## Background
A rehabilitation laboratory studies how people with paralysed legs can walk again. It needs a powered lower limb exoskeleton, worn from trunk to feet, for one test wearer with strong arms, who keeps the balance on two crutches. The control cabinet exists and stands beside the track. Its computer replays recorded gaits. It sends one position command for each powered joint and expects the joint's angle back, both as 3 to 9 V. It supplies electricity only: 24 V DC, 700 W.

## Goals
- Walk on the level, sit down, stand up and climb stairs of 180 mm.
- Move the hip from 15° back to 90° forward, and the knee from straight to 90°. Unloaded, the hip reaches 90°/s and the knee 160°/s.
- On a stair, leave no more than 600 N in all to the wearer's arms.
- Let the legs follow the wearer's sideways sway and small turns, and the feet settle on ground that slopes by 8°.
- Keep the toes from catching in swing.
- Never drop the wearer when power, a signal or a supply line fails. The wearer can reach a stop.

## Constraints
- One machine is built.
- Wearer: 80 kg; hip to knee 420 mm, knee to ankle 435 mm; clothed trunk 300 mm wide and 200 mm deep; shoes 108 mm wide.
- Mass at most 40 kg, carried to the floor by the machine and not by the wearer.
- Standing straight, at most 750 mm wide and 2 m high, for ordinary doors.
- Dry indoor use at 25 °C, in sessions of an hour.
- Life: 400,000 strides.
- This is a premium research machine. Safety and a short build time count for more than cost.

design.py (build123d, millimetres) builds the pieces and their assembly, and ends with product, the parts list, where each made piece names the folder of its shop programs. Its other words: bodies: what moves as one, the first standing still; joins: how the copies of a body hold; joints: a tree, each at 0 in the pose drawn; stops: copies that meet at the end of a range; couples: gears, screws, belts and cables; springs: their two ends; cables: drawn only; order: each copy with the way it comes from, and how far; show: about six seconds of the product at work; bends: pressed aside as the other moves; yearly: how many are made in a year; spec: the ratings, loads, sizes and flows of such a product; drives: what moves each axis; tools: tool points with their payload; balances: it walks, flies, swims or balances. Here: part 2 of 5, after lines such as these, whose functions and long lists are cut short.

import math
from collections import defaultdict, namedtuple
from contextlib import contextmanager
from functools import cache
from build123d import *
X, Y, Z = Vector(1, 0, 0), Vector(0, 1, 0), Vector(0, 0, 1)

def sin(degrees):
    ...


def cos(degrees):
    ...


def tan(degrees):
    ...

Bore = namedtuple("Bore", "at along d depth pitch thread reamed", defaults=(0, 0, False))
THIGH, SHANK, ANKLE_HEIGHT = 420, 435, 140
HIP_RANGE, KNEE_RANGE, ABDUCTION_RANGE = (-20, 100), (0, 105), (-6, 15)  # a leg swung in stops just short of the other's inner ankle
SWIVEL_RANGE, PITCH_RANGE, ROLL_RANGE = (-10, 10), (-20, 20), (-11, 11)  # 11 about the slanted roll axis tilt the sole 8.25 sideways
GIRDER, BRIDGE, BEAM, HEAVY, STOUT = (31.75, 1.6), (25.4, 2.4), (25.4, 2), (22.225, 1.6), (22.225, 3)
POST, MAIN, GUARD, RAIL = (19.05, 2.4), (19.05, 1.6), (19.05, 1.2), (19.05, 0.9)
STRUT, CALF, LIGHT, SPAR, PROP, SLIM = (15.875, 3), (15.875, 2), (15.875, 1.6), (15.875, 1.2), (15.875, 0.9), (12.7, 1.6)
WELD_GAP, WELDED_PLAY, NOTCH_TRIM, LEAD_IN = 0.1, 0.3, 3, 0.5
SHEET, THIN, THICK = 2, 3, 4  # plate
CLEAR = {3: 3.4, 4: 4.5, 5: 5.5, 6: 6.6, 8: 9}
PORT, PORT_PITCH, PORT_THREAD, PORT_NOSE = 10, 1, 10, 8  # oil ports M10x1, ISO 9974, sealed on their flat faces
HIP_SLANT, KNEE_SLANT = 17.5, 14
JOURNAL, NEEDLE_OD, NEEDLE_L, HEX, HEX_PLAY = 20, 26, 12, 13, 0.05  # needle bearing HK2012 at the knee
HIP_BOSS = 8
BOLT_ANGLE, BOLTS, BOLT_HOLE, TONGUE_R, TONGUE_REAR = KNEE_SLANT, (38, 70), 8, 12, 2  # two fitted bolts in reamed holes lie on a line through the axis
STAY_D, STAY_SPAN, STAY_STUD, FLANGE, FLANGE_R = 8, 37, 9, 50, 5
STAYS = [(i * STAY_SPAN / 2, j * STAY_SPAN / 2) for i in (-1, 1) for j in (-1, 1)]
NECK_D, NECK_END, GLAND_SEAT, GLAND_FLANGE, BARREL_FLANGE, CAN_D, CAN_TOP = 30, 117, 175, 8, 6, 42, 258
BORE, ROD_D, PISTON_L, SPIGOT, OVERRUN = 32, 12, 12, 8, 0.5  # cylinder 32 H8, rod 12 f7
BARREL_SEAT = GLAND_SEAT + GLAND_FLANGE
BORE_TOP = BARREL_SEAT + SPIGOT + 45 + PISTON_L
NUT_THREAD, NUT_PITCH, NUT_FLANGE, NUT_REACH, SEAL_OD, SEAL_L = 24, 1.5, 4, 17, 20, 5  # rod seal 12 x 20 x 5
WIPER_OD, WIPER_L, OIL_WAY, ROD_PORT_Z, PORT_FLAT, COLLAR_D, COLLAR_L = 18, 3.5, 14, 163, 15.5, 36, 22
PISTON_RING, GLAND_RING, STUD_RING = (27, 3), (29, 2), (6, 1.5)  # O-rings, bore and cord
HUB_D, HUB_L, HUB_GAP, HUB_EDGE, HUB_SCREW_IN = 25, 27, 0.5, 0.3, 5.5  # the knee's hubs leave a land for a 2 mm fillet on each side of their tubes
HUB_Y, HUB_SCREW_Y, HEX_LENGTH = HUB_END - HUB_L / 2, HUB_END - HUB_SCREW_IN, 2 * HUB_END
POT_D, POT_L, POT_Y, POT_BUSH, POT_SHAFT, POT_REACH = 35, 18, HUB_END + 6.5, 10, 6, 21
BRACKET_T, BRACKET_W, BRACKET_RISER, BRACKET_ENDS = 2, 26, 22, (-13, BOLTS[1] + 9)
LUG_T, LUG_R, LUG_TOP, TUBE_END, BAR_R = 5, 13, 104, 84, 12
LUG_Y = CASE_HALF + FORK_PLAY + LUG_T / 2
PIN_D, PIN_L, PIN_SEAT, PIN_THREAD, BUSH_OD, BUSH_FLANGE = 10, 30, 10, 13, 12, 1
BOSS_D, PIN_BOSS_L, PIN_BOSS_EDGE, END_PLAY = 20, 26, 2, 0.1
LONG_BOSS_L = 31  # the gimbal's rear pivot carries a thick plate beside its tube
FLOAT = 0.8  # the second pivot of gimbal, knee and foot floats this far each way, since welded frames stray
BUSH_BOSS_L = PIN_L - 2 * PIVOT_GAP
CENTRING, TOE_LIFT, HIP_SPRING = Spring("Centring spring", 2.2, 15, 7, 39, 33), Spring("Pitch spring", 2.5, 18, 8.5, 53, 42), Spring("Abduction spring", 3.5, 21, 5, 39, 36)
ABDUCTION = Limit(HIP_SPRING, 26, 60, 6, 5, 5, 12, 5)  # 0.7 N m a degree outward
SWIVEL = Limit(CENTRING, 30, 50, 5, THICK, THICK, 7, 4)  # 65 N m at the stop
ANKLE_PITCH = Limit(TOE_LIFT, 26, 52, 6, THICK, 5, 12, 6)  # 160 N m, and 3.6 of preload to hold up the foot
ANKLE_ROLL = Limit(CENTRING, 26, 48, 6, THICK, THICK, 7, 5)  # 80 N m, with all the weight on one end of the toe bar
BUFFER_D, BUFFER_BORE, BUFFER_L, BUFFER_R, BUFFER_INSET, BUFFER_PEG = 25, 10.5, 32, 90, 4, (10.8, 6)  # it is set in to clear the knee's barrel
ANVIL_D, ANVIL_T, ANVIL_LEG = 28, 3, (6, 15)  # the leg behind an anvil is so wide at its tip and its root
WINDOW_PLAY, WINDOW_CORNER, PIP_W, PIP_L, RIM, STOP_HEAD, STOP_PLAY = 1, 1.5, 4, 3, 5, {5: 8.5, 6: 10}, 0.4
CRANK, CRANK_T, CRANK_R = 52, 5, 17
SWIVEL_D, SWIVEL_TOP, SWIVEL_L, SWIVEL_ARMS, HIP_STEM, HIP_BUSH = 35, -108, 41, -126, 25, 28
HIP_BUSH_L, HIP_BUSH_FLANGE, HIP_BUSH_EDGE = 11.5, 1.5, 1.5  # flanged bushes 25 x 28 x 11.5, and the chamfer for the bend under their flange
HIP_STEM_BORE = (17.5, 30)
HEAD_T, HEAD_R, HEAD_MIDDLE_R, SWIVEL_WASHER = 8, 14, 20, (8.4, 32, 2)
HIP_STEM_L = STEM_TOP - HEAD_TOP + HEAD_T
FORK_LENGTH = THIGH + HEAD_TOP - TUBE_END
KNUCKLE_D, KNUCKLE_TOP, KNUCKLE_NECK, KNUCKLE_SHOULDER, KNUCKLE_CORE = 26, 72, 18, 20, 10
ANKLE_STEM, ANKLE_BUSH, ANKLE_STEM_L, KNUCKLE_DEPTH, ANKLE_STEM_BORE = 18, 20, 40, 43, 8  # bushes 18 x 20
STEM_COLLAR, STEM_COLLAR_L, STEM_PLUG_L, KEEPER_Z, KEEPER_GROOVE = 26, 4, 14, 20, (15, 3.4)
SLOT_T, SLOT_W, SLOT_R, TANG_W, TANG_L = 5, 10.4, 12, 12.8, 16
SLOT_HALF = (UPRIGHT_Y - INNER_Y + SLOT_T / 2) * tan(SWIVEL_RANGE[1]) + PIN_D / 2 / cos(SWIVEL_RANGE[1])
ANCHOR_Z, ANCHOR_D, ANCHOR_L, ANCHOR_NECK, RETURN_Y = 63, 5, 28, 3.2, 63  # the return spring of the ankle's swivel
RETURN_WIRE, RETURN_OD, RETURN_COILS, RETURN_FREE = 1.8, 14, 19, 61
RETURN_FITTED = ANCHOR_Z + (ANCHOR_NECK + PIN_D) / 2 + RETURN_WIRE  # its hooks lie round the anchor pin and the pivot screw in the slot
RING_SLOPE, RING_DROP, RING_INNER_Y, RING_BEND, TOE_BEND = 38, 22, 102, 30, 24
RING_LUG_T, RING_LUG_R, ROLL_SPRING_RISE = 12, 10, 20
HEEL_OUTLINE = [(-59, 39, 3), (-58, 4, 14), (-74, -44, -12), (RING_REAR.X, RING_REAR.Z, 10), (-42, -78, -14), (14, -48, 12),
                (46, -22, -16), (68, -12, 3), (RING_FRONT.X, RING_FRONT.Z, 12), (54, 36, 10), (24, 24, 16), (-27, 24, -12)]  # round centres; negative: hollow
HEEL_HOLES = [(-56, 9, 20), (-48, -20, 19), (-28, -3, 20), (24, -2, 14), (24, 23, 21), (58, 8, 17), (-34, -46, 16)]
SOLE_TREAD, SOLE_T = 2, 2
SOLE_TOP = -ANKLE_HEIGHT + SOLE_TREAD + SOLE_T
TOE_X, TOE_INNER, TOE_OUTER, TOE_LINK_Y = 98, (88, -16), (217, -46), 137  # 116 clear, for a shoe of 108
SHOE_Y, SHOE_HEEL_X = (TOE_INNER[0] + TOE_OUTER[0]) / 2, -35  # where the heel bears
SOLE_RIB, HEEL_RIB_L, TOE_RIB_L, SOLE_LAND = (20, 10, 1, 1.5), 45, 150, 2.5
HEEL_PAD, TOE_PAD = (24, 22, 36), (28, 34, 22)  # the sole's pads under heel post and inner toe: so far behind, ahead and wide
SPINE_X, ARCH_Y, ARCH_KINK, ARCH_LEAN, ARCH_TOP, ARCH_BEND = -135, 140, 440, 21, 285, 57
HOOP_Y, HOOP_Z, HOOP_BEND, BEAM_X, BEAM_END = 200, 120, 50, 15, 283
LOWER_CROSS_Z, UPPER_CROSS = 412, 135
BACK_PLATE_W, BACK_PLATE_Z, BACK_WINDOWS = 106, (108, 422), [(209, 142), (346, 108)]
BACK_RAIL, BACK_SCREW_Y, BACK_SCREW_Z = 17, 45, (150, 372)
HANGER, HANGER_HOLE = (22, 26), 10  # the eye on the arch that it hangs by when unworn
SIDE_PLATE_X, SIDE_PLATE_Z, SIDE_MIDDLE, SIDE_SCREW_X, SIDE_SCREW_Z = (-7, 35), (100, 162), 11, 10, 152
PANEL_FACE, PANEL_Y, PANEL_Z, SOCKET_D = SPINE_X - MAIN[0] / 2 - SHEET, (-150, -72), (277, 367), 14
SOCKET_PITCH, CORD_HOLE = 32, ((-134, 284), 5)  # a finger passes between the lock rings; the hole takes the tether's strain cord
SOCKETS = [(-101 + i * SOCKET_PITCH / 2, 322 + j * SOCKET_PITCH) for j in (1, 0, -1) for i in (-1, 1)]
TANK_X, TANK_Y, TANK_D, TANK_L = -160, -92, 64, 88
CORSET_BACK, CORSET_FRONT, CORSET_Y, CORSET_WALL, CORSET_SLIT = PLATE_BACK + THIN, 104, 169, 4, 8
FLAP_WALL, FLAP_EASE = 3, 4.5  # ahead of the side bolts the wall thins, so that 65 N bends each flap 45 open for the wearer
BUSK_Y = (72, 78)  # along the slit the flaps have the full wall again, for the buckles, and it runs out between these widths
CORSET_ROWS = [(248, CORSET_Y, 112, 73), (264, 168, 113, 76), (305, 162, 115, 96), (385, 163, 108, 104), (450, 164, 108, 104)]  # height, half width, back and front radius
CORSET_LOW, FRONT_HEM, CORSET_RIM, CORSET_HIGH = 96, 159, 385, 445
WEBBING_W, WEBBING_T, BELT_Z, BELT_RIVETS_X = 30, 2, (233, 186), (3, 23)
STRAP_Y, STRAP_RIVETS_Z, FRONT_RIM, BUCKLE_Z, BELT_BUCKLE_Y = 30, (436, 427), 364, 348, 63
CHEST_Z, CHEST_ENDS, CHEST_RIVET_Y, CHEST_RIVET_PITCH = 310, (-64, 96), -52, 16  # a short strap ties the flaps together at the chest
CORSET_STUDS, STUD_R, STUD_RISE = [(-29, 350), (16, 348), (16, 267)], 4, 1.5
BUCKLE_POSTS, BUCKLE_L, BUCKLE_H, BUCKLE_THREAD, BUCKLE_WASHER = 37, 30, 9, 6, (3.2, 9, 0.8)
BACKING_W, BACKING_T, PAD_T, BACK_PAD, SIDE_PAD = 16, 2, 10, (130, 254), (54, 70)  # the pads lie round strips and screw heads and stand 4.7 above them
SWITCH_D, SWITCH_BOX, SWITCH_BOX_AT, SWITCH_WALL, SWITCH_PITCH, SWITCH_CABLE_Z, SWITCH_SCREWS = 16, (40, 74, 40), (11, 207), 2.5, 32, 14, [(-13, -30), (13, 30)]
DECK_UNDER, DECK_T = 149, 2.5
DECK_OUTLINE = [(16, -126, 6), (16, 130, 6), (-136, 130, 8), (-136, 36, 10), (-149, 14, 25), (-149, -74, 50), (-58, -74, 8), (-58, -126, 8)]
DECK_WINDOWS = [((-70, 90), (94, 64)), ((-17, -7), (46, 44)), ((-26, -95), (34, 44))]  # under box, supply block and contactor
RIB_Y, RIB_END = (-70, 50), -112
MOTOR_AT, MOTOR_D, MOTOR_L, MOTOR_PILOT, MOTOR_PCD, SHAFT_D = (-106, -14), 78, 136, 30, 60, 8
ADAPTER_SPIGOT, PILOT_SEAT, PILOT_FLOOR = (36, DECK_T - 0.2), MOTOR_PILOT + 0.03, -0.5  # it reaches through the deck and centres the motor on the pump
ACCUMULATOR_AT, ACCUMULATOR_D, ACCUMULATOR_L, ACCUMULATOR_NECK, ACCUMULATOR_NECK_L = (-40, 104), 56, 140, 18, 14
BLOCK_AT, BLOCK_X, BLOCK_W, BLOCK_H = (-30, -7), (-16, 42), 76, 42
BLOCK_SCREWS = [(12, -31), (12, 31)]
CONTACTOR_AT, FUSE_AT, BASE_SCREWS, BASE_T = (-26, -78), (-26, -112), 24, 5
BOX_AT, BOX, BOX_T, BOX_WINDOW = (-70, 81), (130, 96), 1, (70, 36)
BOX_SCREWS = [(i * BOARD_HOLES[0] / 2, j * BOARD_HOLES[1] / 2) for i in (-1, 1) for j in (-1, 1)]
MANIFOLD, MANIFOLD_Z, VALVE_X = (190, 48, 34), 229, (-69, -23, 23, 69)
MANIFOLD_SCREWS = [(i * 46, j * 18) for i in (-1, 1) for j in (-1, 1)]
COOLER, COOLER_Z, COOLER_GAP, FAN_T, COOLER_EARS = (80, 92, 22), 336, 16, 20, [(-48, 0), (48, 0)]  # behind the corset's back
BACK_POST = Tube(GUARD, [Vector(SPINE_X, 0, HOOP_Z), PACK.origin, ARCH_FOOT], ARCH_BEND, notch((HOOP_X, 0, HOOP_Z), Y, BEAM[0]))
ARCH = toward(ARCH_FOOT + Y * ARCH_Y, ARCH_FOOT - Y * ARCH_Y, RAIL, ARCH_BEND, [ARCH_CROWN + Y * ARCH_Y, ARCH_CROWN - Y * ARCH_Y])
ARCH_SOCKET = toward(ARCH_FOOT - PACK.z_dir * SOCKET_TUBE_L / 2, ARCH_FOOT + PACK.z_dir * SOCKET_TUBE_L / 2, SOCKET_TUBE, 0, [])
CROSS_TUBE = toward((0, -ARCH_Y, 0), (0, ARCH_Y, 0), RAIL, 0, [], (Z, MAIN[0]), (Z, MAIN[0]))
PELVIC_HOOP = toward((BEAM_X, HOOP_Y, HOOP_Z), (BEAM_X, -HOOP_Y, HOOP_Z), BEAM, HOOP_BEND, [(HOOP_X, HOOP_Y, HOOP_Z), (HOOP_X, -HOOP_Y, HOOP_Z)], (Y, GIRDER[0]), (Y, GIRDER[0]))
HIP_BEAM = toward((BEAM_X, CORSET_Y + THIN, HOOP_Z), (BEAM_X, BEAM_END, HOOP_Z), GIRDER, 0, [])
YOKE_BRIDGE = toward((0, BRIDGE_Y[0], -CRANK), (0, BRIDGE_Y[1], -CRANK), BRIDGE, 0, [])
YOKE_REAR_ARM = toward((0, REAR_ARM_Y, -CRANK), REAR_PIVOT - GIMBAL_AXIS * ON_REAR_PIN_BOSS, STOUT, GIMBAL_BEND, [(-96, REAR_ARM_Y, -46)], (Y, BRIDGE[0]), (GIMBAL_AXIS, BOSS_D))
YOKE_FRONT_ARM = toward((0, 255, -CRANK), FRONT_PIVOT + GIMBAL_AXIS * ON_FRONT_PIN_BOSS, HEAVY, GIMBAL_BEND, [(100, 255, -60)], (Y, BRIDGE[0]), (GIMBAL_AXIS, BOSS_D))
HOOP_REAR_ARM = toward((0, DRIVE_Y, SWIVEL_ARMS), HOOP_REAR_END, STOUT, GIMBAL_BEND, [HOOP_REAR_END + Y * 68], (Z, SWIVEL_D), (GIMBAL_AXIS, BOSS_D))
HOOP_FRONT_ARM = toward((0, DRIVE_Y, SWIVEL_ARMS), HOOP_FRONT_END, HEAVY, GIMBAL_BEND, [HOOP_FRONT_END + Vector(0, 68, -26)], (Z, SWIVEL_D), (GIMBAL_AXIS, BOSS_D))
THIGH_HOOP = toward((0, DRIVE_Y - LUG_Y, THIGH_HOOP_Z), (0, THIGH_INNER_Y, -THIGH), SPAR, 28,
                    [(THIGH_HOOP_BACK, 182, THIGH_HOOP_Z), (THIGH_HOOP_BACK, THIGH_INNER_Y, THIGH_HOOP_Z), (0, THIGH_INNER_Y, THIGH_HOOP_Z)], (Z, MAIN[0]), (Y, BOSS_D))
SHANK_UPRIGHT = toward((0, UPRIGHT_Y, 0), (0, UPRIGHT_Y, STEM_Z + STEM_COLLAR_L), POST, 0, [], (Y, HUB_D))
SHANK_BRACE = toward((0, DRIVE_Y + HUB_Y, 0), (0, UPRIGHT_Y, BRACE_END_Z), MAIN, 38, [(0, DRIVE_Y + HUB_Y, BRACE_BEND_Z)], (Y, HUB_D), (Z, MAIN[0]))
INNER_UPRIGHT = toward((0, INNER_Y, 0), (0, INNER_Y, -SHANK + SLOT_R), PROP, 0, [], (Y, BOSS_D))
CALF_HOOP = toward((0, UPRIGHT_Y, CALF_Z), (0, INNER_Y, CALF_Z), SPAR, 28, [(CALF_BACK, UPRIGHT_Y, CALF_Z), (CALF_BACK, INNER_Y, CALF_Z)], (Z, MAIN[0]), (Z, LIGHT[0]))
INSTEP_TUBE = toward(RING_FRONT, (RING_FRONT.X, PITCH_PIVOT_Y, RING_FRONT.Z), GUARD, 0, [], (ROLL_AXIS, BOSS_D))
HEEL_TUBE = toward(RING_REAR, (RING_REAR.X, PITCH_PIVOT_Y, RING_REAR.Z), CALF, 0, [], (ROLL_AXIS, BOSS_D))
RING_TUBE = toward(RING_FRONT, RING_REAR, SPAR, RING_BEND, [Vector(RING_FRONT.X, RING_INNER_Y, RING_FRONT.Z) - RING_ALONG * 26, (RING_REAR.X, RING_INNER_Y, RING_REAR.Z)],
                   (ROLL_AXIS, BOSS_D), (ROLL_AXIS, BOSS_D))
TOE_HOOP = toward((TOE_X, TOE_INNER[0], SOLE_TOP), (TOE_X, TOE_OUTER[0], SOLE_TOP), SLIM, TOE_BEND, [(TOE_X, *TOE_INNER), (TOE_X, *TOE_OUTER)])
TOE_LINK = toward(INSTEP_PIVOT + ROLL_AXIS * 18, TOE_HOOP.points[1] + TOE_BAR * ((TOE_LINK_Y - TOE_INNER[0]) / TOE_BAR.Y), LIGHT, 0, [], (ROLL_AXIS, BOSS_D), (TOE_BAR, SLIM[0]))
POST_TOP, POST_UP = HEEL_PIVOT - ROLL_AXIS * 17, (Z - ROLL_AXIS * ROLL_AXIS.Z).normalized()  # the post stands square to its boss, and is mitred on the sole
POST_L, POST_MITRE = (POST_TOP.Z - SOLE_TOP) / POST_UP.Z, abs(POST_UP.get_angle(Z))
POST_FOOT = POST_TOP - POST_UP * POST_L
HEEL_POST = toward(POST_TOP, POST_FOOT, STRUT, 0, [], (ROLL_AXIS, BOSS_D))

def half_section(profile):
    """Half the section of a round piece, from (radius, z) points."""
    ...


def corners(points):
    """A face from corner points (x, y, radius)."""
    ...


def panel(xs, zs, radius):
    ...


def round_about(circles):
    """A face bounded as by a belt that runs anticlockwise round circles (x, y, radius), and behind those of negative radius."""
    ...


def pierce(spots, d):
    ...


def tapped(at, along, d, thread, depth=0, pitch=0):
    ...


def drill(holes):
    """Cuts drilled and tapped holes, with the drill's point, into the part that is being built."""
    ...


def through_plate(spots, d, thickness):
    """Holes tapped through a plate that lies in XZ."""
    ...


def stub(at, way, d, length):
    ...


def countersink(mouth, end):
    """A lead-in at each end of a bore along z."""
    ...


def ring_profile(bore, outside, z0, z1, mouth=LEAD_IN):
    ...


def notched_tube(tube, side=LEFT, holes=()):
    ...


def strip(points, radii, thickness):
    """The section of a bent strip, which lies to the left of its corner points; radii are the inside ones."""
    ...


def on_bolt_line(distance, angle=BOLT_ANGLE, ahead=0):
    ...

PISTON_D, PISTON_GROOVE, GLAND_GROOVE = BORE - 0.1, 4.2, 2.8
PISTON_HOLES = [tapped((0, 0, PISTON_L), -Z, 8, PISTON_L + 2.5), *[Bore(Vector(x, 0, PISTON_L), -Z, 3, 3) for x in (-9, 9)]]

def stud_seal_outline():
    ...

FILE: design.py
@cache
def make_piston():
    with BuildPart() as piston:
        stub((0, 0, 0), Z, PISTON_D, PISTON_L)
        chamfer(piston.edges().filter_by(GeomType.CIRCLE), LEAD_IN)
        groove = [(PISTON_RING[0] / 2, -1), (BORE, -1), (BORE, 1), (PISTON_RING[0] / 2, 1)]
        revolve(half_section([(r, (PISTON_L + way * PISTON_GROOVE) / 2) for r, way in groove]), Axis.Z, mode=Mode.SUBTRACT)
        revolve(Plane.XZ * stud_seal_outline(), Axis.Z, mode=Mode.SUBTRACT)
        drill(PISTON_HOLES)
    return piston.part


def flange_outline():
    return corners([(i * FLANGE / 2, j * FLANGE / 2, FLANGE_R) for i, j in ((-1, -1), (1, -1), (1, 1), (-1, 1))])


# The gland stands on the stays at z = 0
NECK_L, SPIGOT_D, GLAND_TOP = GLAND_SEAT - NECK_END, BORE - 0.05, GLAND_FLANGE + SPIGOT
GLAND_RING_Z, GUIDE_D, GUIDE_TOP = GLAND_FLANGE + 3.6, ROD_D + 0.5, -29  # only the nut touches the rod
OIL_ROOM = (22, 18)  # the knee's piston lands on the rim round it as the leg comes straight: a stop that no finger reaches
GLAND_NECK = [(NECK_D / 2 - LEAD_IN, -NECK_L), (NECK_D / 2, LEAD_IN - NECK_L), (NECK_D / 2, (NECK_D - COLLAR_D) / 2 - COLLAR_L), (COLLAR_D / 2, -COLLAR_L), (COLLAR_D / 2, 0)]
GLAND_SPIGOT = [(SPIGOT_D / 2 - 1, GLAND_TOP), (SPIGOT_D / 2, GLAND_TOP - 1), (SPIGOT_D / 2, GLAND_FLANGE)]
NUT_TAPPED, NUT_CORE, SEAL_LEAD = 9, 11, 1.5
GLAND_SEAL_ROOM = [((NUT_THREAD - NUT_PITCH) / 2, NUT_CORE - NECK_L), (SEAL_OD / 2 + SEAL_LEAD * tan(20), NUT_CORE - NECK_L), (SEAL_OD / 2, NUT_CORE + SEAL_LEAD - NECK_L),
                   (SEAL_OD / 2, NUT_REACH + SEAL_L + 1 - NECK_L), (GUIDE_D / 2, NUT_REACH + SEAL_L + 1 - NECK_L)]
GLAND_PORT = [tapped((PORT_FLAT, 0, ROD_PORT_Z - GLAND_SEAT), -X, PORT, 12, 14, PORT_PITCH)]
SPOT_FACE = 18


@cache
def make_gland():
    with BuildPart() as gland:
        extrude(flange_outline(), GLAND_FLANGE)
        revolve(half_section([(0, -NECK_L), *GLAND_NECK, (0, 0)]), Axis.Z)
        revolve(half_section([(0, GLAND_TOP), *GLAND_SPIGOT, (0, GLAND_FLANGE)]), Axis.Z)
        groove = [(GLAND_RING[0] / 2, -1), (BORE, -1), (BORE, 1), (GLAND_RING[0] / 2, 1)]
        revolve(half_section([(r, GLAND_RING_Z + way * GLAND_GROOVE / 2) for r, way in groove]), Axis.Z, mode=Mode.SUBTRACT)
        thread = [(NUT_THREAD / 2, -NECK_L), (NUT_THREAD / 2, NUT_TAPPED - NECK_L), ((NUT_THREAD - NUT_PITCH) / 2, NUT_TAPPED - NECK_L)]
        oil_way = [(GUIDE_D / 2, GUIDE_TOP - (OIL_WAY - GUIDE_D) / 2 / tan(59)), (OIL_WAY / 2, GUIDE_TOP), (OIL_WAY / 2, GLAND_TOP)]
        revolve(half_section([(0, -NECK_L), *thread, *GLAND_SEAL_ROOM, *oil_way, (0, GLAND_TOP)]), Axis.Z, mode=Mode.SUBTRACT)
        with Locations(Plane(GLAND_PORT[0].at, z_dir=X)):
            Cylinder(SPOT_FACE / 2, 5, align=(Align.CENTER, Align.CENTER, Align.MIN), mode=Mode.SUBTRACT)
        drill([Bore(Z * GLAND_TOP, -Z, *OIL_ROOM), *GLAND_PORT, *[Bore(Vector(x, y, GLAND_FLANGE), -Z, CLEAR[5], GLAND_FLANGE) for x, y in STAYS]])
    return gland.part


# The gland nut bears on the neck's end at z = 0, and guides the rod; its pilot (f7) is centred in the seal's bore and backs the seal's heel
NUT_BORE, NUT_RELIEF, NUT_THREAD_END, NUT_PILOT, NUT_EDGE = ROD_D + 0.05, (21.6, 2.5), 8, SEAL_OD - 0.03, 0.2
NUT_OUTSIDE = [(NUT_PILOT / 2 - NUT_EDGE, NUT_REACH), (NUT_PILOT / 2, NUT_REACH - NUT_EDGE), (NUT_PILOT / 2, NUT_THREAD_END), (NUT_THREAD / 2 - 1, NUT_THREAD_END),
               (NUT_THREAD / 2, NUT_THREAD_END - 1), (NUT_THREAD / 2, 0), (NECK_D / 2, 0), (NECK_D / 2, LEAD_IN - NUT_FLANGE), (NECK_D / 2 - LEAD_IN, -NUT_FLANGE)]
NUT_INSIDE = [(WIPER_OD / 2 + 0.3, -NUT_FLANGE), (WIPER_OD / 2, 0.3 - NUT_FLANGE), (WIPER_OD / 2, WIPER_L - NUT_FLANGE), (NUT_BORE / 2, WIPER_L - NUT_FLANGE), (NUT_BORE / 2, NUT_REACH)]
NUT_HOLES = [Bore(Vector(x, 0, -NUT_FLANGE), Z, 2.5, 2.2) for x in (-12, 12)]  # for a pin spanner


@cache
def make_gland_nut():
    with BuildPart() as nut:
        revolve(half_section(NUT_OUTSIDE + NUT_INSIDE), Axis.Z)
        revolve(half_section([(NUT_RELIEF[0] / 2, 0), (NECK_D, 0), (NECK_D, NUT_RELIEF[1]), (NUT_RELIEF[0] / 2, NUT_RELIEF[1])]), Axis.Z, mode=Mode.SUBTRACT)
        drill(NUT_HOLES)
    return nut.part


CAN_L, BORE_L = CAN_TOP - BARREL_SEAT, BORE_TOP - BARREL_SEAT
CAN_OUTSIDE = [(CAN_D / 2 - 2, CAN_L), (CAN_D / 2, CAN_L - 2), (CAN_D / 2, BARREL_FLANGE)]
CAN_INSIDE = [(BORE / 2 + 0.6, 0), (BORE / 2, 1.6), (BORE / 2, BORE_L)]


@cache
def make_barrel():
    with BuildPart() as barrel:
        extrude(flange_outline(), BARREL_FLANGE)
        revolve(half_section([(0, CAN_L), *CAN_OUTSIDE, (0, BARREL_FLANGE)]), Axis.Z)
        revolve(half_section([(0, 0), *CAN_INSIDE, (PORT / 2, BORE_L), (PORT / 2, CAN_L), (0, CAN_L)]), Axis.Z, mode=Mode.SUBTRACT)
        drill([Bore(Vector(x, y, 0), Z, CLEAR[5], BARREL_FLANGE) for x, y in STAYS])
    return barrel.part


HUB_PLAY, HEX_MOUTH = 0.1, 15.6  # the welded hubs have more play than the pinion, and all three a lead-in; retaining compound fills it


def hub_screw(length):
    return tapped((0, HUB_D / 2, length / 2 - HUB_SCREW_IN), -Y, 5, 8.5, 11)


def hexagon_hub(length):
    with BuildPart() as hub:
        Cylinder(HUB_D / 2, length)
        chamfer(hub.edges().filter_by(GeomType.CIRCLE), HUB_EDGE)
        with BuildSketch():
            RegularPolygon((HEX + HUB_PLAY) / 2, 6, major_radius=False)
        extrude(amount=length, both=True, mode=Mode.SUBTRACT)
        countersink(HEX_MOUTH, length / 2)
        drill([hub_screw(length)])
    return hub.part


@cache
def make_hub():
    return hexagon_hub(HUB_L)


@cache
def make_hip_hub():
    return hexagon_hub(HUB_L - HIP_BOSS)


HEX_SOCKET = Bore(Vector(0, 0, HEX_LENGTH / 2), -Z, POT_SHAFT + 0.1, HEX_LENGTH)
HEX_CROSS_HOLE = Bore(Vector(0, HEX / 2, HUB_SCREW_Y), -Y, 5.2, 4.5)  # the outer set screw passes here, keeps the shaft in, and holds the potentiometer at its zero


@cache
def make_hexagon_shaft():
    end, r = HEX_LENGTH / 2, HEX / 2 - LEAD_IN
    with BuildPart() as shaft:
        with BuildSketch():
            RegularPolygon(HEX / 2, 6, major_radius=False)
        extrude(amount=end, both=True)
        revolve(half_section([(0, -end), (r, -end), (r + 3, 3 - end), (r + 3, end - 3), (r, end), (0, end)]), Axis.Z, mode=Mode.INTERSECT)
        drill([HEX_SOCKET, HEX_CROSS_HOLE])
    return shaft.part


# The bracket's x runs along the bolts, its z along the joint from the middle of the drive
BRACKET_FOOT, BRACKET_BEND = LUG_Y + LUG_T / 2, 2
BRACKET_PATH = [(BRACKET_ENDS[0], POT_Y - BRACKET_T), (BRACKET_RISER, POT_Y - BRACKET_T), (BRACKET_RISER, BRACKET_FOOT), (BRACKET_ENDS[1], BRACKET_FOOT)]
BRACKET_HOLES = [(0, POT_BUSH + 0.3), *[(s, BOLT_HOLE + 0.3) for s in BOLTS]]


@cache
def make_sensor_bracket():
    with BuildPart() as bracket:
        extrude(Plane.XZ * strip(BRACKET_PATH, [BRACKET_BEND] * 2, BRACKET_T), BRACKET_W / 2, both=True)
        with BuildSketch():
            with Locations((sum(BRACKET_ENDS) / 2, 0)):
                RectangleRounded(BRACKET_ENDS[1] - BRACKET_ENDS[0], BRACKET_W, 6)
            for x, d in BRACKET_HOLES:
                pierce([(x, 0)], d)
        extrude(amount=POT_Y, mode=Mode.INTERSECT)
    return bracket.part


# ---- Pivots, swivels and spring plates; flat pieces lie in XZ, so that one serves both sides
BUSH_BOSS, FLOATING_BOSS = (ring_profile(BUSH_OD, BOSS_D, play, BUSH_BOSS_L - play) for play in (0, FLOAT))
SWIVEL_BOSS = ring_profile(HIP_BUSH, SWIVEL_D, 0, SWIVEL_L, HIP_BUSH_EDGE)
HIP_STEM_D, ANKLE_STEM_D = HIP_STEM - 0.03, ANKLE_STEM - 0.03
HIP_STEM_HOLE = tapped((0, 0, HIP_STEM_L), -Z, 8, 17, 24)
STEM_PLUG = POST[0] - 2 * POST[1] - 0.25
ANKLE_STEM_PIN = [(ANKLE_STEM_D / 2 - LEAD_IN, -ANKLE_STEM_L), (ANKLE_STEM_D / 2, LEAD_IN - ANKLE_STEM_L), (ANKLE_STEM_D / 2, 0), (STEM_COLLAR / 2, 0), (STEM_COLLAR / 2, STEM_COLLAR_L)]
ANKLE_STEM_PLUG = [(STEM_PLUG / 2 - LEAD_IN, STEM_COLLAR_L + STEM_PLUG_L), (STEM_PLUG / 2, STEM_COLLAR_L + STEM_PLUG_L - LEAD_IN), (STEM_PLUG / 2, STEM_COLLAR_L)]
KNUCKLE_FOOT = [(KNUCKLE_NECK / 2, NOTCH_TRIM), (KNUCKLE_NECK / 2, KNUCKLE_SHOULDER), (KNUCKLE_D / 2, KNUCKLE_SHOULDER + 4)]
KNUCKLE_RIM = [(KNUCKLE_D / 2 - LEAD_IN, KNUCKLE_TOP), (KNUCKLE_D / 2, KNUCKLE_TOP - LEAD_IN)]
KNUCKLE_BORE = [(ANKLE_BUSH / 2 + LEAD_IN, KNUCKLE_TOP), (ANKLE_BUSH / 2, KNUCKLE_TOP - LEAD_IN), (ANKLE_BUSH / 2, KNUCKLE_TOP - KNUCKLE_DEPTH)]
KEEPER_HOLE = tapped((-KNUCKLE_D / 2, 0, KNUCKLE_TOP + BUSH_FLANGE - KEEPER_Z), X, 4, 6, 8)


@cache
def make_bush_boss():
    with BuildPart() as boss:
        revolve(half_section(BUSH_BOSS), Axis.Z)
    return boss.part


@cache
def make_floating_boss():
    with BuildPart() as boss:
        revolve(half_section(FLOATING_BOSS), Axis.Z)
    return boss.part


def pin_boss_hole(length):
    return tapped((0, 0, -length), Z, 8, length - PIN_SEAT + 2.5)


def pin_boss(length):
    socket = [(0, -PIN_SEAT), (PIN_D / 2, -PIN_SEAT), (PIN_D / 2, -LEAD_IN), (PIN_D / 2 + LEAD_IN, 0)]
    with BuildPart() as boss:
        revolve(half_section([*socket, (BOSS_D / 2 - LEAD_IN, 0), (BOSS_D / 2, -LEAD_IN), (BOSS_D / 2, PIN_BOSS_EDGE - length), (BOSS_D / 2 - PIN_BOSS_EDGE, -length), (0, -length)]), Axis.Z)
        drill([pin_boss_hole(length)])
    return boss.part


@cache
def make_pin_boss():
    return pin_boss(PIN_BOSS_L)


@cache
def make_long_pin_boss():
    return pin_boss(LONG_BOSS_L)


@cache
def make_swivel_boss():
    with BuildPart() as boss:
        revolve(half_section(SWIVEL_BOSS), Axis.Z)
    return boss.part


@cache
def make_hip_stem():
    with BuildPart() as stem:
        stub((0, 0, 0), Z, HIP_STEM_D, HIP_STEM_L)
        chamfer(stem.edges().filter_by(GeomType.CIRCLE), LEAD_IN)
        drill([HIP_STEM_HOLE, Bore(Vector(), Z, *HIP_STEM_BORE)])
    return stem.part


@cache
def make_ankle_stem():
    with BuildPart() as stem:
        revolve(half_section([(0, -ANKLE_STEM_L), *ANKLE_STEM_PIN, *ANKLE_STEM_PLUG[::-1], (0, STEM_COLLAR_L + STEM_PLUG_L)]), Axis.Z)
        groove = [(KEEPER_GROOVE[0] / 2, -1), (ANKLE_STEM, -1), (ANKLE_STEM, 1), (KEEPER_GROOVE[0] / 2, 1)]
        revolve(half_section([(r, way * KEEPER_GROOVE[1] / 2 - KEEPER_Z) for r, way in groove]), Axis.Z, mode=Mode.SUBTRACT)
        Hole(ANKLE_STEM_BORE / 2)
    return stem.part


@cache
def make_knuckle():
    with BuildPart() as knuckle:
        revolve(half_section([(0, NOTCH_TRIM), *KNUCKLE_FOOT, *KNUCKLE_RIM[::-1], *KNUCKLE_BORE, (0, KNUCKLE_TOP - KNUCKLE_DEPTH)]), Axis.Z)
        Cylinder((BOSS_D + WELD_GAP) / 2, KNUCKLE_D, rotation=(90, 0, 0), mode=Mode.SUBTRACT)
        drill([KEEPER_HOLE, Bore(Vector(), Z, KNUCKLE_CORE, KNUCKLE_TOP - KNUCKLE_DEPTH)])
    return knuckle.part


def spring_window(limit):
    """The window below a pivot, with a pip at each end that enters the spring."""
    x, half = limit.spring.fitted / 2, (limit.spring.outside + WINDOW_PLAY) / 2
    low, high = -limit.window - half, -limit.window + half
    with BuildSketch() as window:
        with BuildLine():
            Polyline((-x, low), (-x, high), (x, high), (x, low))
            RadiusArc((x, low), (-x, low), math.hypot(x, low))
        make_face()
        fillet(window.vertices(), WINDOW_CORNER)
        with Locations((-x, -limit.window), (x, -limit.window)):
            RectangleRounded(2 * PIP_L, PIP_W, 1.5, mode=Mode.SUBTRACT)
    return window.sketch


def spring_plate_outline(limit, bore):
    x, half = limit.spring.fitted / 2, (limit.spring.outside + WINDOW_PLAY) / 2
    near, far = half - limit.window - 2, -half - limit.window + 2
    tip = (0, -limit.stop, STOP_HEAD[limit.screw] / 2 + limit.edge)
    return round_about([(0, 0, bore / 2 + RIM), (-x, near, limit.rim), (-x, far, limit.rim), tip, (x, far, limit.rim), (x, near, limit.rim)])


def stop_hole(limit):
    return through_plate([(0, -limit.stop)], limit.screw, limit.fixed)


def anvil_leg(way):
    """What an abduction plate has more, on one side, to carry its anvil below the stop."""
    back, root, tip = BUFFER_L / 2 - way * BUFFER_INSET + ANVIL_T, ANVIL_D / 2 + 8 - BUFFER_R, 3 - ANVIL_D / 2 - BUFFER_R
    flank = HIP_SPRING.fitted / 2 + ABDUCTION.rim
    return corners([(way * x, z, r) for x, z, r in ((0, -ABDUCTION.window, 0), (0, root, 0), (back, root, 7), (back, tip, 0), (back + ANVIL_LEG[0], tip, 4),
                                                    (back + ANVIL_LEG[1], root, 30), (flank, -ABDUCTION.window, 0))])


def stop_plate(limit, bore, *more):
    with BuildPart() as plate:
        with BuildSketch(Plane.XZ):
            add([spring_plate_outline(limit, bore), *more])
            add(spring_window(limit), mode=Mode.SUBTRACT)
            pierce([(0, 0)], bore + WELD_GAP)
        extrude(amount=limit.fixed / 2, both=True)
        drill(stop_hole(limit))
    return plate.part


def slotted_plate(limit, bore, low, high, *more):
    slack, slot = math.degrees(STOP_PLAY / 2 / limit.stop), STOP_HEAD[limit.screw] + STOP_PLAY
    arc = Edge.make_circle(limit.stop, start_angle=low + slack - 90, end_angle=high - slack - 90)
    with BuildPart() as plate:
        with BuildSketch(Plane.XZ):
            add([spring_plate_outline(limit, bore), *more])
            SlotArc(arc, slot + 2 * limit.edge)
            SlotArc(arc, slot, mode=Mode.SUBTRACT)
            add(spring_window(limit), mode=Mode.SUBTRACT)
            pierce([(0, 0)], bore + WELD_GAP)
        extrude(amount=limit.slotted / 2, both=True)
    return plate.part


@cache
def make_abduction_stop_plate():
    return stop_plate(ABDUCTION, BOSS_D, anvil_leg(-1))


@cache
def make_swivel_stop_plate():
    return stop_plate(SWIVEL, HIP_STEM)


@cache
def make_roll_stop_plate():
    return stop_plate(ANKLE_ROLL, BOSS_D)


@cache
def make_abduction_plate():
    return slotted_plate(ABDUCTION, BOSS_D, -ABDUCTION_RANGE[1], -ABDUCTION_RANGE[0], anvil_leg(1))


@cache
def make_swivel_plate():
    return slotted_plate(SWIVEL, SWIVEL_D, *SWIVEL_RANGE)


@cache
def make_pitch_plate():
    return slotted_plate(ANKLE_PITCH, BOSS_D, *PITCH_RANGE)


@cache
def make_roll_plate():
    return slotted_plate(ANKLE_ROLL, BOSS_D, *ROLL_RANGE)


BUFFER_SEAT = [(BUFFER_PEG[0] / 2 - 1, BUFFER_PEG[1]), (BUFFER_PEG[0] / 2, BUFFER_PEG[1] - 1), (BUFFER_PEG[0] / 2, 0), (ANVIL_D / 2 - LEAD_IN, 0), (ANVIL_D / 2, -LEAD_IN)]


@cache
def make_buffer_seat():
    with BuildPart() as seat:
        revolve(half_section([(0, BUFFER_PEG[1]), *BUFFER_SEAT, (ANVIL_D / 2, -ANVIL_T), (0, -ANVIL_T)]), Axis.Z)
    return seat.part


@cache
def make_buffer_anvil():
    with BuildPart() as anvil:
        with BuildSketch(Plane.XZ):
            Circle(ANVIL_D / 2)
        extrude(amount=ANVIL_T / 2, both=True)
    return anvil.part


def coil(outside, wire, length):
    with BuildPart() as spring:
        with BuildSketch():
            Circle(outside / 2)
            pierce([(0, 0)], outside - 2 * wire)
        extrude(amount=length)
    return spring.part


@cache
def make_centring_spring():
    return coil(CENTRING.outside, CENTRING.wire, CENTRING.fitted)


@cache
def make_pitch_spring():
    return coil(TOE_LIFT.outside, TOE_LIFT.wire, TOE_LIFT.fitted)


@cache
def make_abduction_spring():
    return coil(HIP_SPRING.outside, HIP_SPRING.wire, HIP_SPRING.fitted)


@cache
def make_return_spring():
    eye = RETURN_OD / 2 - RETURN_WIRE
    with BuildPart() as spring:
        add(coil(RETURN_OD, RETURN_WIRE, RETURN_FITTED))
        with Locations(*[Plane((0, 0, z), z_dir=Y) for z in (eye + RETURN_WIRE / 2, RETURN_FITTED - eye - RETURN_WIRE / 2)]):
            Cylinder(eye - 0.01, 2 * RETURN_OD, mode=Mode.SUBTRACT)
        # the upper hook lies in the anchor pin's neck, and the pin's full diameter passes on each side of it
        with Locations((0, 0, RETURN_FITTED)):
            Box(ANCHOR_D, 2 * RETURN_OD, 2 * ANCHOR_D, mode=Mode.SUBTRACT)
    return spring.part


# ---- Leg frames
HIP_BOLTS, KNEE_BOLTS = ([on_bolt_line(s, BOLT_ANGLE - slant) for s in BOLTS] for slant in (HIP_SLANT, KNEE_SLANT))


def bolt_holes(spots):
    return [Bore(Vector(x, -LUG_T / 2, z), Y, BOLT_HOLE, LUG_T + 2, reamed=True) for x, z in spots]


@cache
def make_hip_bar():
    with BuildPart() as bar:
        with BuildSketch(Plane.XZ):
            add(round_about([(*HIP_BOLTS[0], BAR_R), (BEAM_X, HOOP_Z, GIRDER[0] / 2 + RIM), (*HIP_BOLTS[1], BAR_R)]))
            pierce([(BEAM_X, HOOP_Z)], GIRDER[0] + WELD_GAP)
            pierce([((HIP_BOLTS[1][0] + BEAM_X) / 2, (HIP_BOLTS[1][1] + HOOP_Z) / 2 - 5)], 16)
        extrude(amount=LUG_T / 2, both=True)
        drill(bolt_holes(HIP_BOLTS))
    return bar.part


@cache
def make_hip_crank():
    with BuildPart() as crank:
        with BuildSketch(Plane.XZ):
            add(round_about([(0, 0, CRANK_R), (0, -CRANK, CRANK_R)]))
            pierce([(0, 0)], HUB_D + WELD_GAP)
            pierce([(0, -CRANK)], BRIDGE[0] + WELD_GAP)
            pierce([(0, -CRANK / 2)], 12)
        extrude(amount=CRANK_T / 2, both=True)
    return crank.part


@cache
def make_thigh_head():
    with BuildPart() as head:
        with BuildSketch(Plane.XZ):
            add(round_about([(LUG_Y, 0, HEAD_R), (0, 0, HEAD_MIDDLE_R), (-LUG_Y, 0, HEAD_R), (0, 0, HEAD_MIDDLE_R)]))
            pierce([(-LUG_Y, 0), (LUG_Y, 0)], MAIN[0] + 2 * WELD_GAP)
            pierce([(0, 0)], HIP_STEM + WELD_GAP)
        extrude(amount=HEAD_T / 2, both=True)
    return head.part


@cache
def make_knee_lug():
    with BuildPart() as lug:
        with BuildSketch(Plane.XZ):
            add(corners([(-LUG_R, BOLTS[0] - BAR_R, 12), (LUG_R, BOLTS[0] - BAR_R, 12), (LUG_R, LUG_TOP, 3), (-LUG_R, LUG_TOP, 3)]))
        extrude(amount=LUG_T / 2, both=True)
        drill(bolt_holes(KNEE_BOLTS))
    return lug.part


FORK_SLOT = LUG_TOP - TUBE_END


@cache
def make_thigh_tube():
    with BuildPart() as tube:
        with BuildSketch():
            Circle(MAIN[0] / 2)
            pierce([(0, 0)], MAIN[0] - 2 * MAIN[1])
        extrude(amount=FORK_LENGTH)
        Box(2 * MAIN[0], LUG_T, 2 * FORK_SLOT, mode=Mode.SUBTRACT)
    return tube.part


@cache
def make_slot_plate():
    end, top = SLOT_HALF + 7, SLOT_R + TANG_L
    with BuildPart() as plate:
        with BuildSketch(Plane.XZ):
            add(corners([(-end, -SLOT_R, 11), (end, -SLOT_R, 11), (end, SLOT_R, 11), (TANG_W / 2, SLOT_R, 0), (TANG_W / 2, top, 2), (-TANG_W / 2, top, 2), (-TANG_W / 2, SLOT_R, 0), (-end, SLOT_R, 11)]))
            SlotOverall(2 * SLOT_HALF, SLOT_W, mode=Mode.SUBTRACT)
        extrude(amount=SLOT_T / 2, both=True)
    return plate.part


@cache
def make_heel_plate():
    with BuildPart() as plate:
        with BuildSketch(Plane.XZ):
            add(round_about(HEEL_OUTLINE))
            for x, z, d in HEEL_HOLES:
                pierce([(x, z)], d)
            add(spring_window(ANKLE_PITCH), mode=Mode.SUBTRACT)
            pierce([(0, 0)], BOSS_D + WELD_GAP)
        extrude(amount=THICK / 2, both=True)
        drill(stop_hole(ANKLE_PITCH))
    return plate.part


RING_LUG_HOLE = through_plate([(0, 0)], 8, RING_LUG_T)


@cache
def make_ring_lug():
    foot = LIGHT[0] / 2 - RING_DROP + 1
    with BuildPart() as lug:
        extrude(Plane.XZ * round_about([(0, 0, RING_LUG_R), (-13, foot, 1), (13, foot, 1)]), RING_LUG_T / 2, both=True)
        drill(RING_LUG_HOLE)
    return lug.part

SOLE_WAIST = Vector(TOE_X, SHOE_Y, SOLE_TOP) - POST_FOOT
SOLE_ALONG, SOLE_SKEW = SOLE_WAIST.normalized(), math.degrees(math.atan2(-SOLE_WAIST.Y, SOLE_WAIST.X))
SOLE_INWARD, RIB_RISE = SOLE_ALONG.cross(Z), Z * SOLE_RIB[1] / 2
SOLE_RIB_PLANE = Plane(POST_FOOT + RIB_RISE, x_dir=-SOLE_INWARD, z_dir=SOLE_ALONG)
SOLE_RIB_ENDS = (-5, SOLE_WAIST.length - SOLE_RIB[0] / 2 / cos(SOLE_SKEW))  # it is forked round the heel post, and mitred against the toe rib
SOLE_RIB_NOTCH = (SOLE_RIB_PLANE.to_local_coords(POST_FOOT), SOLE_RIB_PLANE.to_local_coords(SOLE_RIB_PLANE.origin + POST_UP), round(STRUT[0] + WELD_GAP))
HEEL_RIB_ROOT = POST_FOOT + SOLE_ALONG * (Vector(SHOE_HEEL_X, SHOE_Y) - POST_FOOT).dot(SOLE_ALONG) + SOLE_INWARD * SOLE_RIB[0] / 2
TOE_RIB_HOLES = [Bore(Vector(0, SOLE_RIB[1] / 2, y - SHOE_Y), -Y, SLIM[0] + 2 * WELD_GAP, SOLE_RIB[1] + 1) for y, top in (TOE_INNER, TOE_OUTER)]


def sole_outline():
    half, inner = SOLE_RIB[0] / 2 + SOLE_LAND, SHOE_Y - TOE_RIB_L / 2
    with BuildSketch() as outline:
        add(panel((TOE_X - half, TOE_X + half), (inner, inner + TOE_RIB_L + SOLE_LAND), 4))
        add(panel((TOE_X - TOE_PAD[0], TOE_X + TOE_PAD[1]), (inner, inner + TOE_PAD[2]), 6))
        with Locations(Pos(POST_FOOT.X, POST_FOOT.Y) * Rot(Z=-SOLE_SKEW)):
            add(panel((0, SOLE_WAIST.length), (-half, half), 0))
            add(panel((-HEEL_PAD[0], HEEL_PAD[1]), (-HEEL_PAD[2] / 2, HEEL_PAD[2] / 2), 10))
        with Locations(Pos(HEEL_RIB_ROOT.X, HEEL_RIB_ROOT.Y) * Rot(Z=-SOLE_SKEW)):
            add(panel((-half, half), (-HEEL_RIB_L - SOLE_LAND, half), 4))
    return outline.sketch


@cache
def make_sole():
    with BuildPart() as sole:
        extrude(Plane.XZ * sole_outline(), SOLE_T / 2, both=True)
    return sole.part


@cache
def make_tread():
    with BuildPart() as tread:
        extrude(Plane.XZ * sole_outline(), SOLE_TREAD / 2, both=True)
    return tread.part


def rib_section():
    wide, high, wall, corner = SOLE_RIB
    with BuildSketch() as section:
        RectangleRounded(wide, high, corner)
        RectangleRounded(wide - 2 * wall, high - 2 * wall, corner - wall, mode=Mode.SUBTRACT)
    return section.sketch


@cache
def make_left_sole_rib():
    (start, end), (point, axis, d) = SOLE_RIB_ENDS, SOLE_RIB_NOTCH
    with BuildPart() as rib:
        extrude(Pos(Z=start) * rib_section(), SOLE_WAIST.length - start)
        split(bisect_by=Plane(Z * end, z_dir=(sin(SOLE_SKEW), 0, cos(SOLE_SKEW))), keep=Keep.BOTTOM)
        with Locations(Plane(point, z_dir=axis)):
            Cylinder(d / 2, 3 * d, mode=Mode.SUBTRACT)
    return rib.part


@cache
def make_right_sole_rib():
    return mirror(make_left_sole_rib(), Plane.XZ)


@cache
def make_heel_rib():
    with BuildPart() as rib:
        extrude(rib_section(), HEEL_RIB_L)
    return rib.part


@cache
def make_toe_rib():
    with BuildPart() as rib:
        extrude(rib_section(), TOE_RIB_L / 2, both=True)
        drill(TOE_RIB_HOLES)
    return rib.part


ANCHOR_HOLE = Bore(Vector(-LIGHT[0], 0, SHANK - ANCHOR_Z), X, ANCHOR_D, 2 * LIGHT[0])


@cache
def make_inner_upright():
    return notched_tube(INNER_UPRIGHT, holes=[ANCHOR_HOLE])


@cache
def make_cross_tube():
    return notched_tube(CROSS_TUBE)


@cache
def make_pelvic_hoop():
    return notched_tube(PELVIC_HOOP)


@cache
def make_hip_beam():
    return notched_tube(HIP_BEAM)


@cache
def make_yoke_bridge():
    return notched_tube(YOKE_BRIDGE)


@cache
def make_shank_upright():
    return notched_tube(SHANK_UPRIGHT)


@cache
def make_shank_brace():
    return notched_tube(SHANK_BRACE)


@cache
def make_calf_hoop():
    return notched_tube(CALF_HOOP)


@cache
def make_instep_tube():
    return notched_tube(INSTEP_TUBE)


@cache
def make_heel_tube():
    return notched_tube(HEEL_TUBE)


@cache
def make_ring_tube():
    return notched_tube(RING_TUBE)


@cache
def make_toe_hoop():
    return notched_tube(TOE_HOOP)


@cache
def make_heel_post():
    with BuildPart() as post:
        add(notched_tube(HEEL_POST._replace(points=[POST_TOP, POST_FOOT - POST_UP * STRUT[0]])))
        split(bisect_by=Plane(Z * POST_L, z_dir=(-sin(POST_MITRE), 0, cos(POST_MITRE))), keep=Keep.BOTTOM)
    return post.part


@cache
def make_back_post():
    return notched_tube(BACK_POST)


@cache
def make_arch_socket():
    return notched_tube(ARCH_SOCKET)


@cache
def make_arch():
    return notched_tube(ARCH)


@cache
def make_left_yoke_rear_arm():
    return notched_tube(YOKE_REAR_ARM)


@cache
def make_right_yoke_rear_arm():
    return mirror(make_left_yoke_rear_arm(), Plane.XZ)


@cache
def make_left_yoke_front_arm():
    return notched_tube(YOKE_FRONT_ARM)


@cache
def make_right_yoke_front_arm():
    return mirror(make_left_yoke_front_arm(), Plane.XZ)


@cache
def make_left_hoop_rear_arm():
    return notched_tube(HOOP_REAR_ARM)


@cache
def make_right_hoop_rear_arm():
    return mirror(make_left_hoop_rear_arm(), Plane.XZ)


@cache
def make_left_hoop_front_arm():
    return notched_tube(HOOP_FRONT_ARM)


@cache
def make_right_hoop_front_arm():
    return mirror(make_left_hoop_front_arm(), Plane.XZ)


@cache
def make_left_thigh_hoop():
    return notched_tube(THIGH_HOOP)


@cache
def make_right_thigh_hoop():
    return mirror(make_left_thigh_hoop(), Plane.XZ)


@cache
def make_left_toe_link():
    return notched_tube(TOE_LINK)


@cache
def make_right_toe_link():
    return mirror(make_left_toe_link(), Plane.XZ)


# ---- Back frame and corset
UNIT_SCREWS = [(x, z + y) for z, spots in ((MANIFOLD_Z, MANIFOLD_SCREWS), (COOLER_Z, COOLER_EARS)) for x, y in spots]
BACK_PLATE_HOLES = through_plate(UNIT_SCREWS, 4, THIN)
BACK_SCREWS = [(way * BACK_SCREW_Y, z) for z in BACK_SCREW_Z for way in (-1, 1)]
SIDE_SCREWS = [(SIDE_MIDDLE + way * SIDE_SCREW_X, SIDE_SCREW_Z) for way in (-1, 1)]


@cache
def make_back_plate():
    with BuildPart() as plate:
        with BuildSketch(Plane.XZ):
            add(panel((-BACK_PLATE_W / 2, BACK_PLATE_W / 2), BACK_PLATE_Z, 8))
            pierce(BACK_SCREWS, CLEAR[6])
            for z, height in BACK_WINDOWS:
                with Locations((0, z)):
                    RectangleRounded(BACK_PLATE_W - 2 * BACK_RAIL, height, 10, mode=Mode.SUBTRACT)
        extrude(amount=THIN / 2, both=True)
        drill(BACK_PLATE_HOLES)
    return plate.part


@cache
def make_side_plate():
    with BuildPart() as plate:
        with BuildSketch(Plane.XZ):
            add(panel(SIDE_PLATE_X, SIDE_PLATE_Z, 8))
            pierce(SIDE_SCREWS, CLEAR[6])
            pierce([(BEAM_X, HOOP_Z)], 22)
        extrude(amount=THIN / 2, both=True)
    return plate.part


@cache
def make_plug_panel():
    with BuildPart() as plate:
        with BuildSketch(Plane.XZ):
            add(panel(PANEL_Y, PANEL_Z, 6))
            pierce(SOCKETS, SOCKET_D + 0.3)
            pierce([CORD_HOLE[0]], CORD_HOLE[1])
        extrude(amount=SHEET / 2, both=True)
    return plate.part


@cache
def make_hanger():
    wide, high = HANGER
    with BuildPart() as eye:
        with BuildSketch(Plane.XZ):
            add(corners([(-wide / 2, 0, 0), (wide / 2, 0, 0), (wide / 2, high, wide / 2 - 1), (-wide / 2, high, wide / 2 - 1)]))
            pierce([(0, high - wide / 2)], HANGER_HOLE)
        extrude(amount=THIN / 2, both=True)
    return eye.part


@cache
def make_tank_shelf():
    with BuildPart() as plate:
        with BuildSketch(Plane.XZ):
            add(panel((-24, SPINE_X + 7 - TANK_X), (-26, 26), 8))
            pierce([(0, 0)], CLEAR[8])
        extrude(amount=SHEET / 2, both=True)
    return plate.part


def on_circle(centre, diameter, count, start):
    return [(centre[0] + diameter / 2 * cos(start + 360 * k / count), centre[1] + diameter / 2 * sin(start + 360 * k / count)) for k in range(count)]


def shifted(centre, spots):
    return [(centre[0] + x, centre[1] + y) for x, y in spots]


BASE_EARS = [(-BASE_SCREWS, 0), (BASE_SCREWS, 0)]
DECK_HOLES = through_plate(shifted(CONTACTOR_AT, BASE_EARS) + shifted(FUSE_AT, BASE_EARS) + shifted(BOX_AT, BOX_SCREWS), 3, DECK_T)


@cache
def make_deck():
    with BuildPart() as deck:
        with BuildSketch(Plane.XZ):
            add(corners(DECK_OUTLINE))
            pierce([MOTOR_AT], ADAPTER_SPIGOT[0] + 0.5)
            pierce(on_circle(MOTOR_AT, MOTOR_PCD, 4, 45) + shifted(BLOCK_AT, BLOCK_SCREWS), CLEAR[5])
            for centre, size in DECK_WINDOWS:
                with Locations(centre):
                    RectangleRounded(*size, 10, mode=Mode.SUBTRACT)
        extrude(amount=DECK_T / 2, both=True)
        drill(DECK_HOLES)
    return deck.part


def deck_rib(hole, rim):
    with BuildPart() as rib:
        with BuildSketch(Plane.XZ):
            add(round_about([(13, DECK_UNDER - 2, 2), (RIB_END, DECK_UNDER - 3, 3), (*ACCUMULATOR_AT, rim), (0, UPPER_CROSS - 1, 15)]))
            pierce([(0, UPPER_CROSS)], MAIN[0] + 2 * WELD_GAP)
            pierce([ACCUMULATOR_AT], hole)
        extrude(amount=SHEET / 2, both=True)
    return rib.part


@cache
def make_neck_rib():
    return deck_rib(ACCUMULATOR_NECK + 0.4, 18)


@cache
def make_ring_rib():
    return deck_rib(ACCUMULATOR_D + 0.4, 33)


def corset_section(z, half, back, front, inside=False):
    wall, flap, ease = (CORSET_WALL, FLAP_WALL, FLAP_EASE) if inside else (0, 0, 0)
    rear, fore = CORSET_BACK + wall, CORSET_FRONT - flap
    return Pos(0, 0, z) * corners([(rear, wall - half, back - wall), (fore, wall - half, front - ease), (fore, half - wall, front - ease), (rear, half - wall, back - wall)])


BELT_RIVETS = [(x, z) for x in BELT_RIVETS_X for z in BELT_Z]
STRAP_RIVETS = [(way * STRAP_Y, z) for way in (-1, 1) for z in STRAP_RIVETS_Z]
BUCKLE_SCREWS = [(way * STRAP_Y + k * BUCKLE_POSTS / 2, BUCKLE_Z) for way in (-1, 1) for k in (-1, 1)] + [(BELT_BUCKLE_Y, z + k * BUCKLE_POSTS / 2) for z in (CHEST_Z, *BELT_Z) for k in (-1, 1)]
CHEST_RIVETS = [(CHEST_RIVET_Y, CHEST_Z + way * CHEST_RIVET_PITCH / 2) for way in (-1, 1)]
FRONT_INSIDE = CORSET_FRONT - CORSET_WALL
RIVET_HOLE = 4.2


@cache
def make_corset():
    waist = CORSET_ROWS[0]
    with BuildPart() as corset:
        loft([corset_section(*row) for row in CORSET_ROWS])
        skin = [hit for x, z in CORSET_STUDS for hit in corset.part.find_intersection_points(Axis((x, 0, z), Y))]
        with Locations(*[point + normal * (STUD_RISE - STUD_R) for point, normal in skin]):
            Sphere(STUD_R)
        loft([corset_section(*row, inside=True) for row in CORSET_ROWS], mode=Mode.SUBTRACT)
        extrude(corset_section(*waist) - corset_section(*waist, inside=True), waist[0] - CORSET_LOW, -Z)
        busk = [(FRONT_INSIDE, BUSK_Y[0]), (CORSET_FRONT - FLAP_WALL + 0.2, BUSK_Y[1])]
        extrude(Pos(Z=CORSET_LOW) * corners([(x, way * y, 0) for way in (1, -1) for x, y in busk[::way]]), CORSET_RIM - CORSET_LOW)
        # the back rises to the shoulder blades, the sides stay under the arms
        extrude(Plane.YZ * corners([(-200, 470, 0), (-200, CORSET_RIM, 0), (-128, CORSET_RIM, 30), (-92, CORSET_HIGH, 22), (92, CORSET_HIGH, 22), (128, CORSET_RIM, 30), (200, CORSET_RIM, 0), (200, 470, 0)]),
                200, both=True, mode=Mode.SUBTRACT)
        extrude(Plane.XZ * corners([(-30, 470, 0), (-30, CORSET_RIM + 3, 0), (46, CORSET_RIM - 3, 120), (92, FRONT_RIM, 30), (140, FRONT_RIM, 0), (140, 470, 0)]), 200, both=True, mode=Mode.SUBTRACT)
        # the front is cut away for the raised thigh
        extrude(Plane.XZ * corners([(28, 80, 0), (140, 80, 0), (140, FRONT_HEM, 0), (76, FRONT_HEM, 35), (46, 112, 60)]), 200, both=True, mode=Mode.SUBTRACT)
        # and the back for sitting
        extrude(Plane.XZ * corners([(-140, 80, 0), (-10, 80, 0), (-22, 104, 20), (-42, 132, 30), (-140, 132, 0)]), 200, both=True, mode=Mode.SUBTRACT)
        with Locations((CORSET_FRONT, 0, waist[0])):
            Box(30, CORSET_SLIT, 400, mode=Mode.SUBTRACT)
        for plane, groups in ((Plane.YZ.offset(CORSET_BACK), [(BACK_SCREWS, CLEAR[6]), (STRAP_RIVETS, RIVET_HOLE), (UNIT_SCREWS, CLEAR[5])]), (Plane.YZ.offset(CORSET_FRONT), [(BUCKLE_SCREWS, CLEAR[3]), (CHEST_RIVETS, RIVET_HOLE)]),
                              (Plane.XZ.offset(CORSET_Y), [(SIDE_SCREWS, CLEAR[6]), (BELT_RIVETS, RIVET_HOLE)]),
                              (Plane.XZ.offset(-CORSET_Y), [(SIDE_SCREWS, CLEAR[6]), (shifted(SWITCH_BOX_AT, [(-x, z) for x, z in SWITCH_SCREWS]), CLEAR[3])])):
            with BuildSketch(plane):
                for spots, d in groups:
                    with Locations(*spots):
                        Circle(d / 2)
            extrude(amount=2 * CORSET_WALL, both=True, mode=Mode.SUBTRACT)
    return corset.part


def backing(half):
    with BuildPart() as plate:
        with BuildSketch(Plane.XZ):
            SlotCenterToCenter(2 * half, BACKING_W)
            pierce([(-half, 0), (half, 0)], CLEAR[6])
        extrude(amount=BACKING_T / 2, both=True)
    return plate.part


@cache
def make_back_strip():
    return backing(BACK_SCREW_Y)


@cache
def make_side_strip():
    return backing(SIDE_SCREW_X)
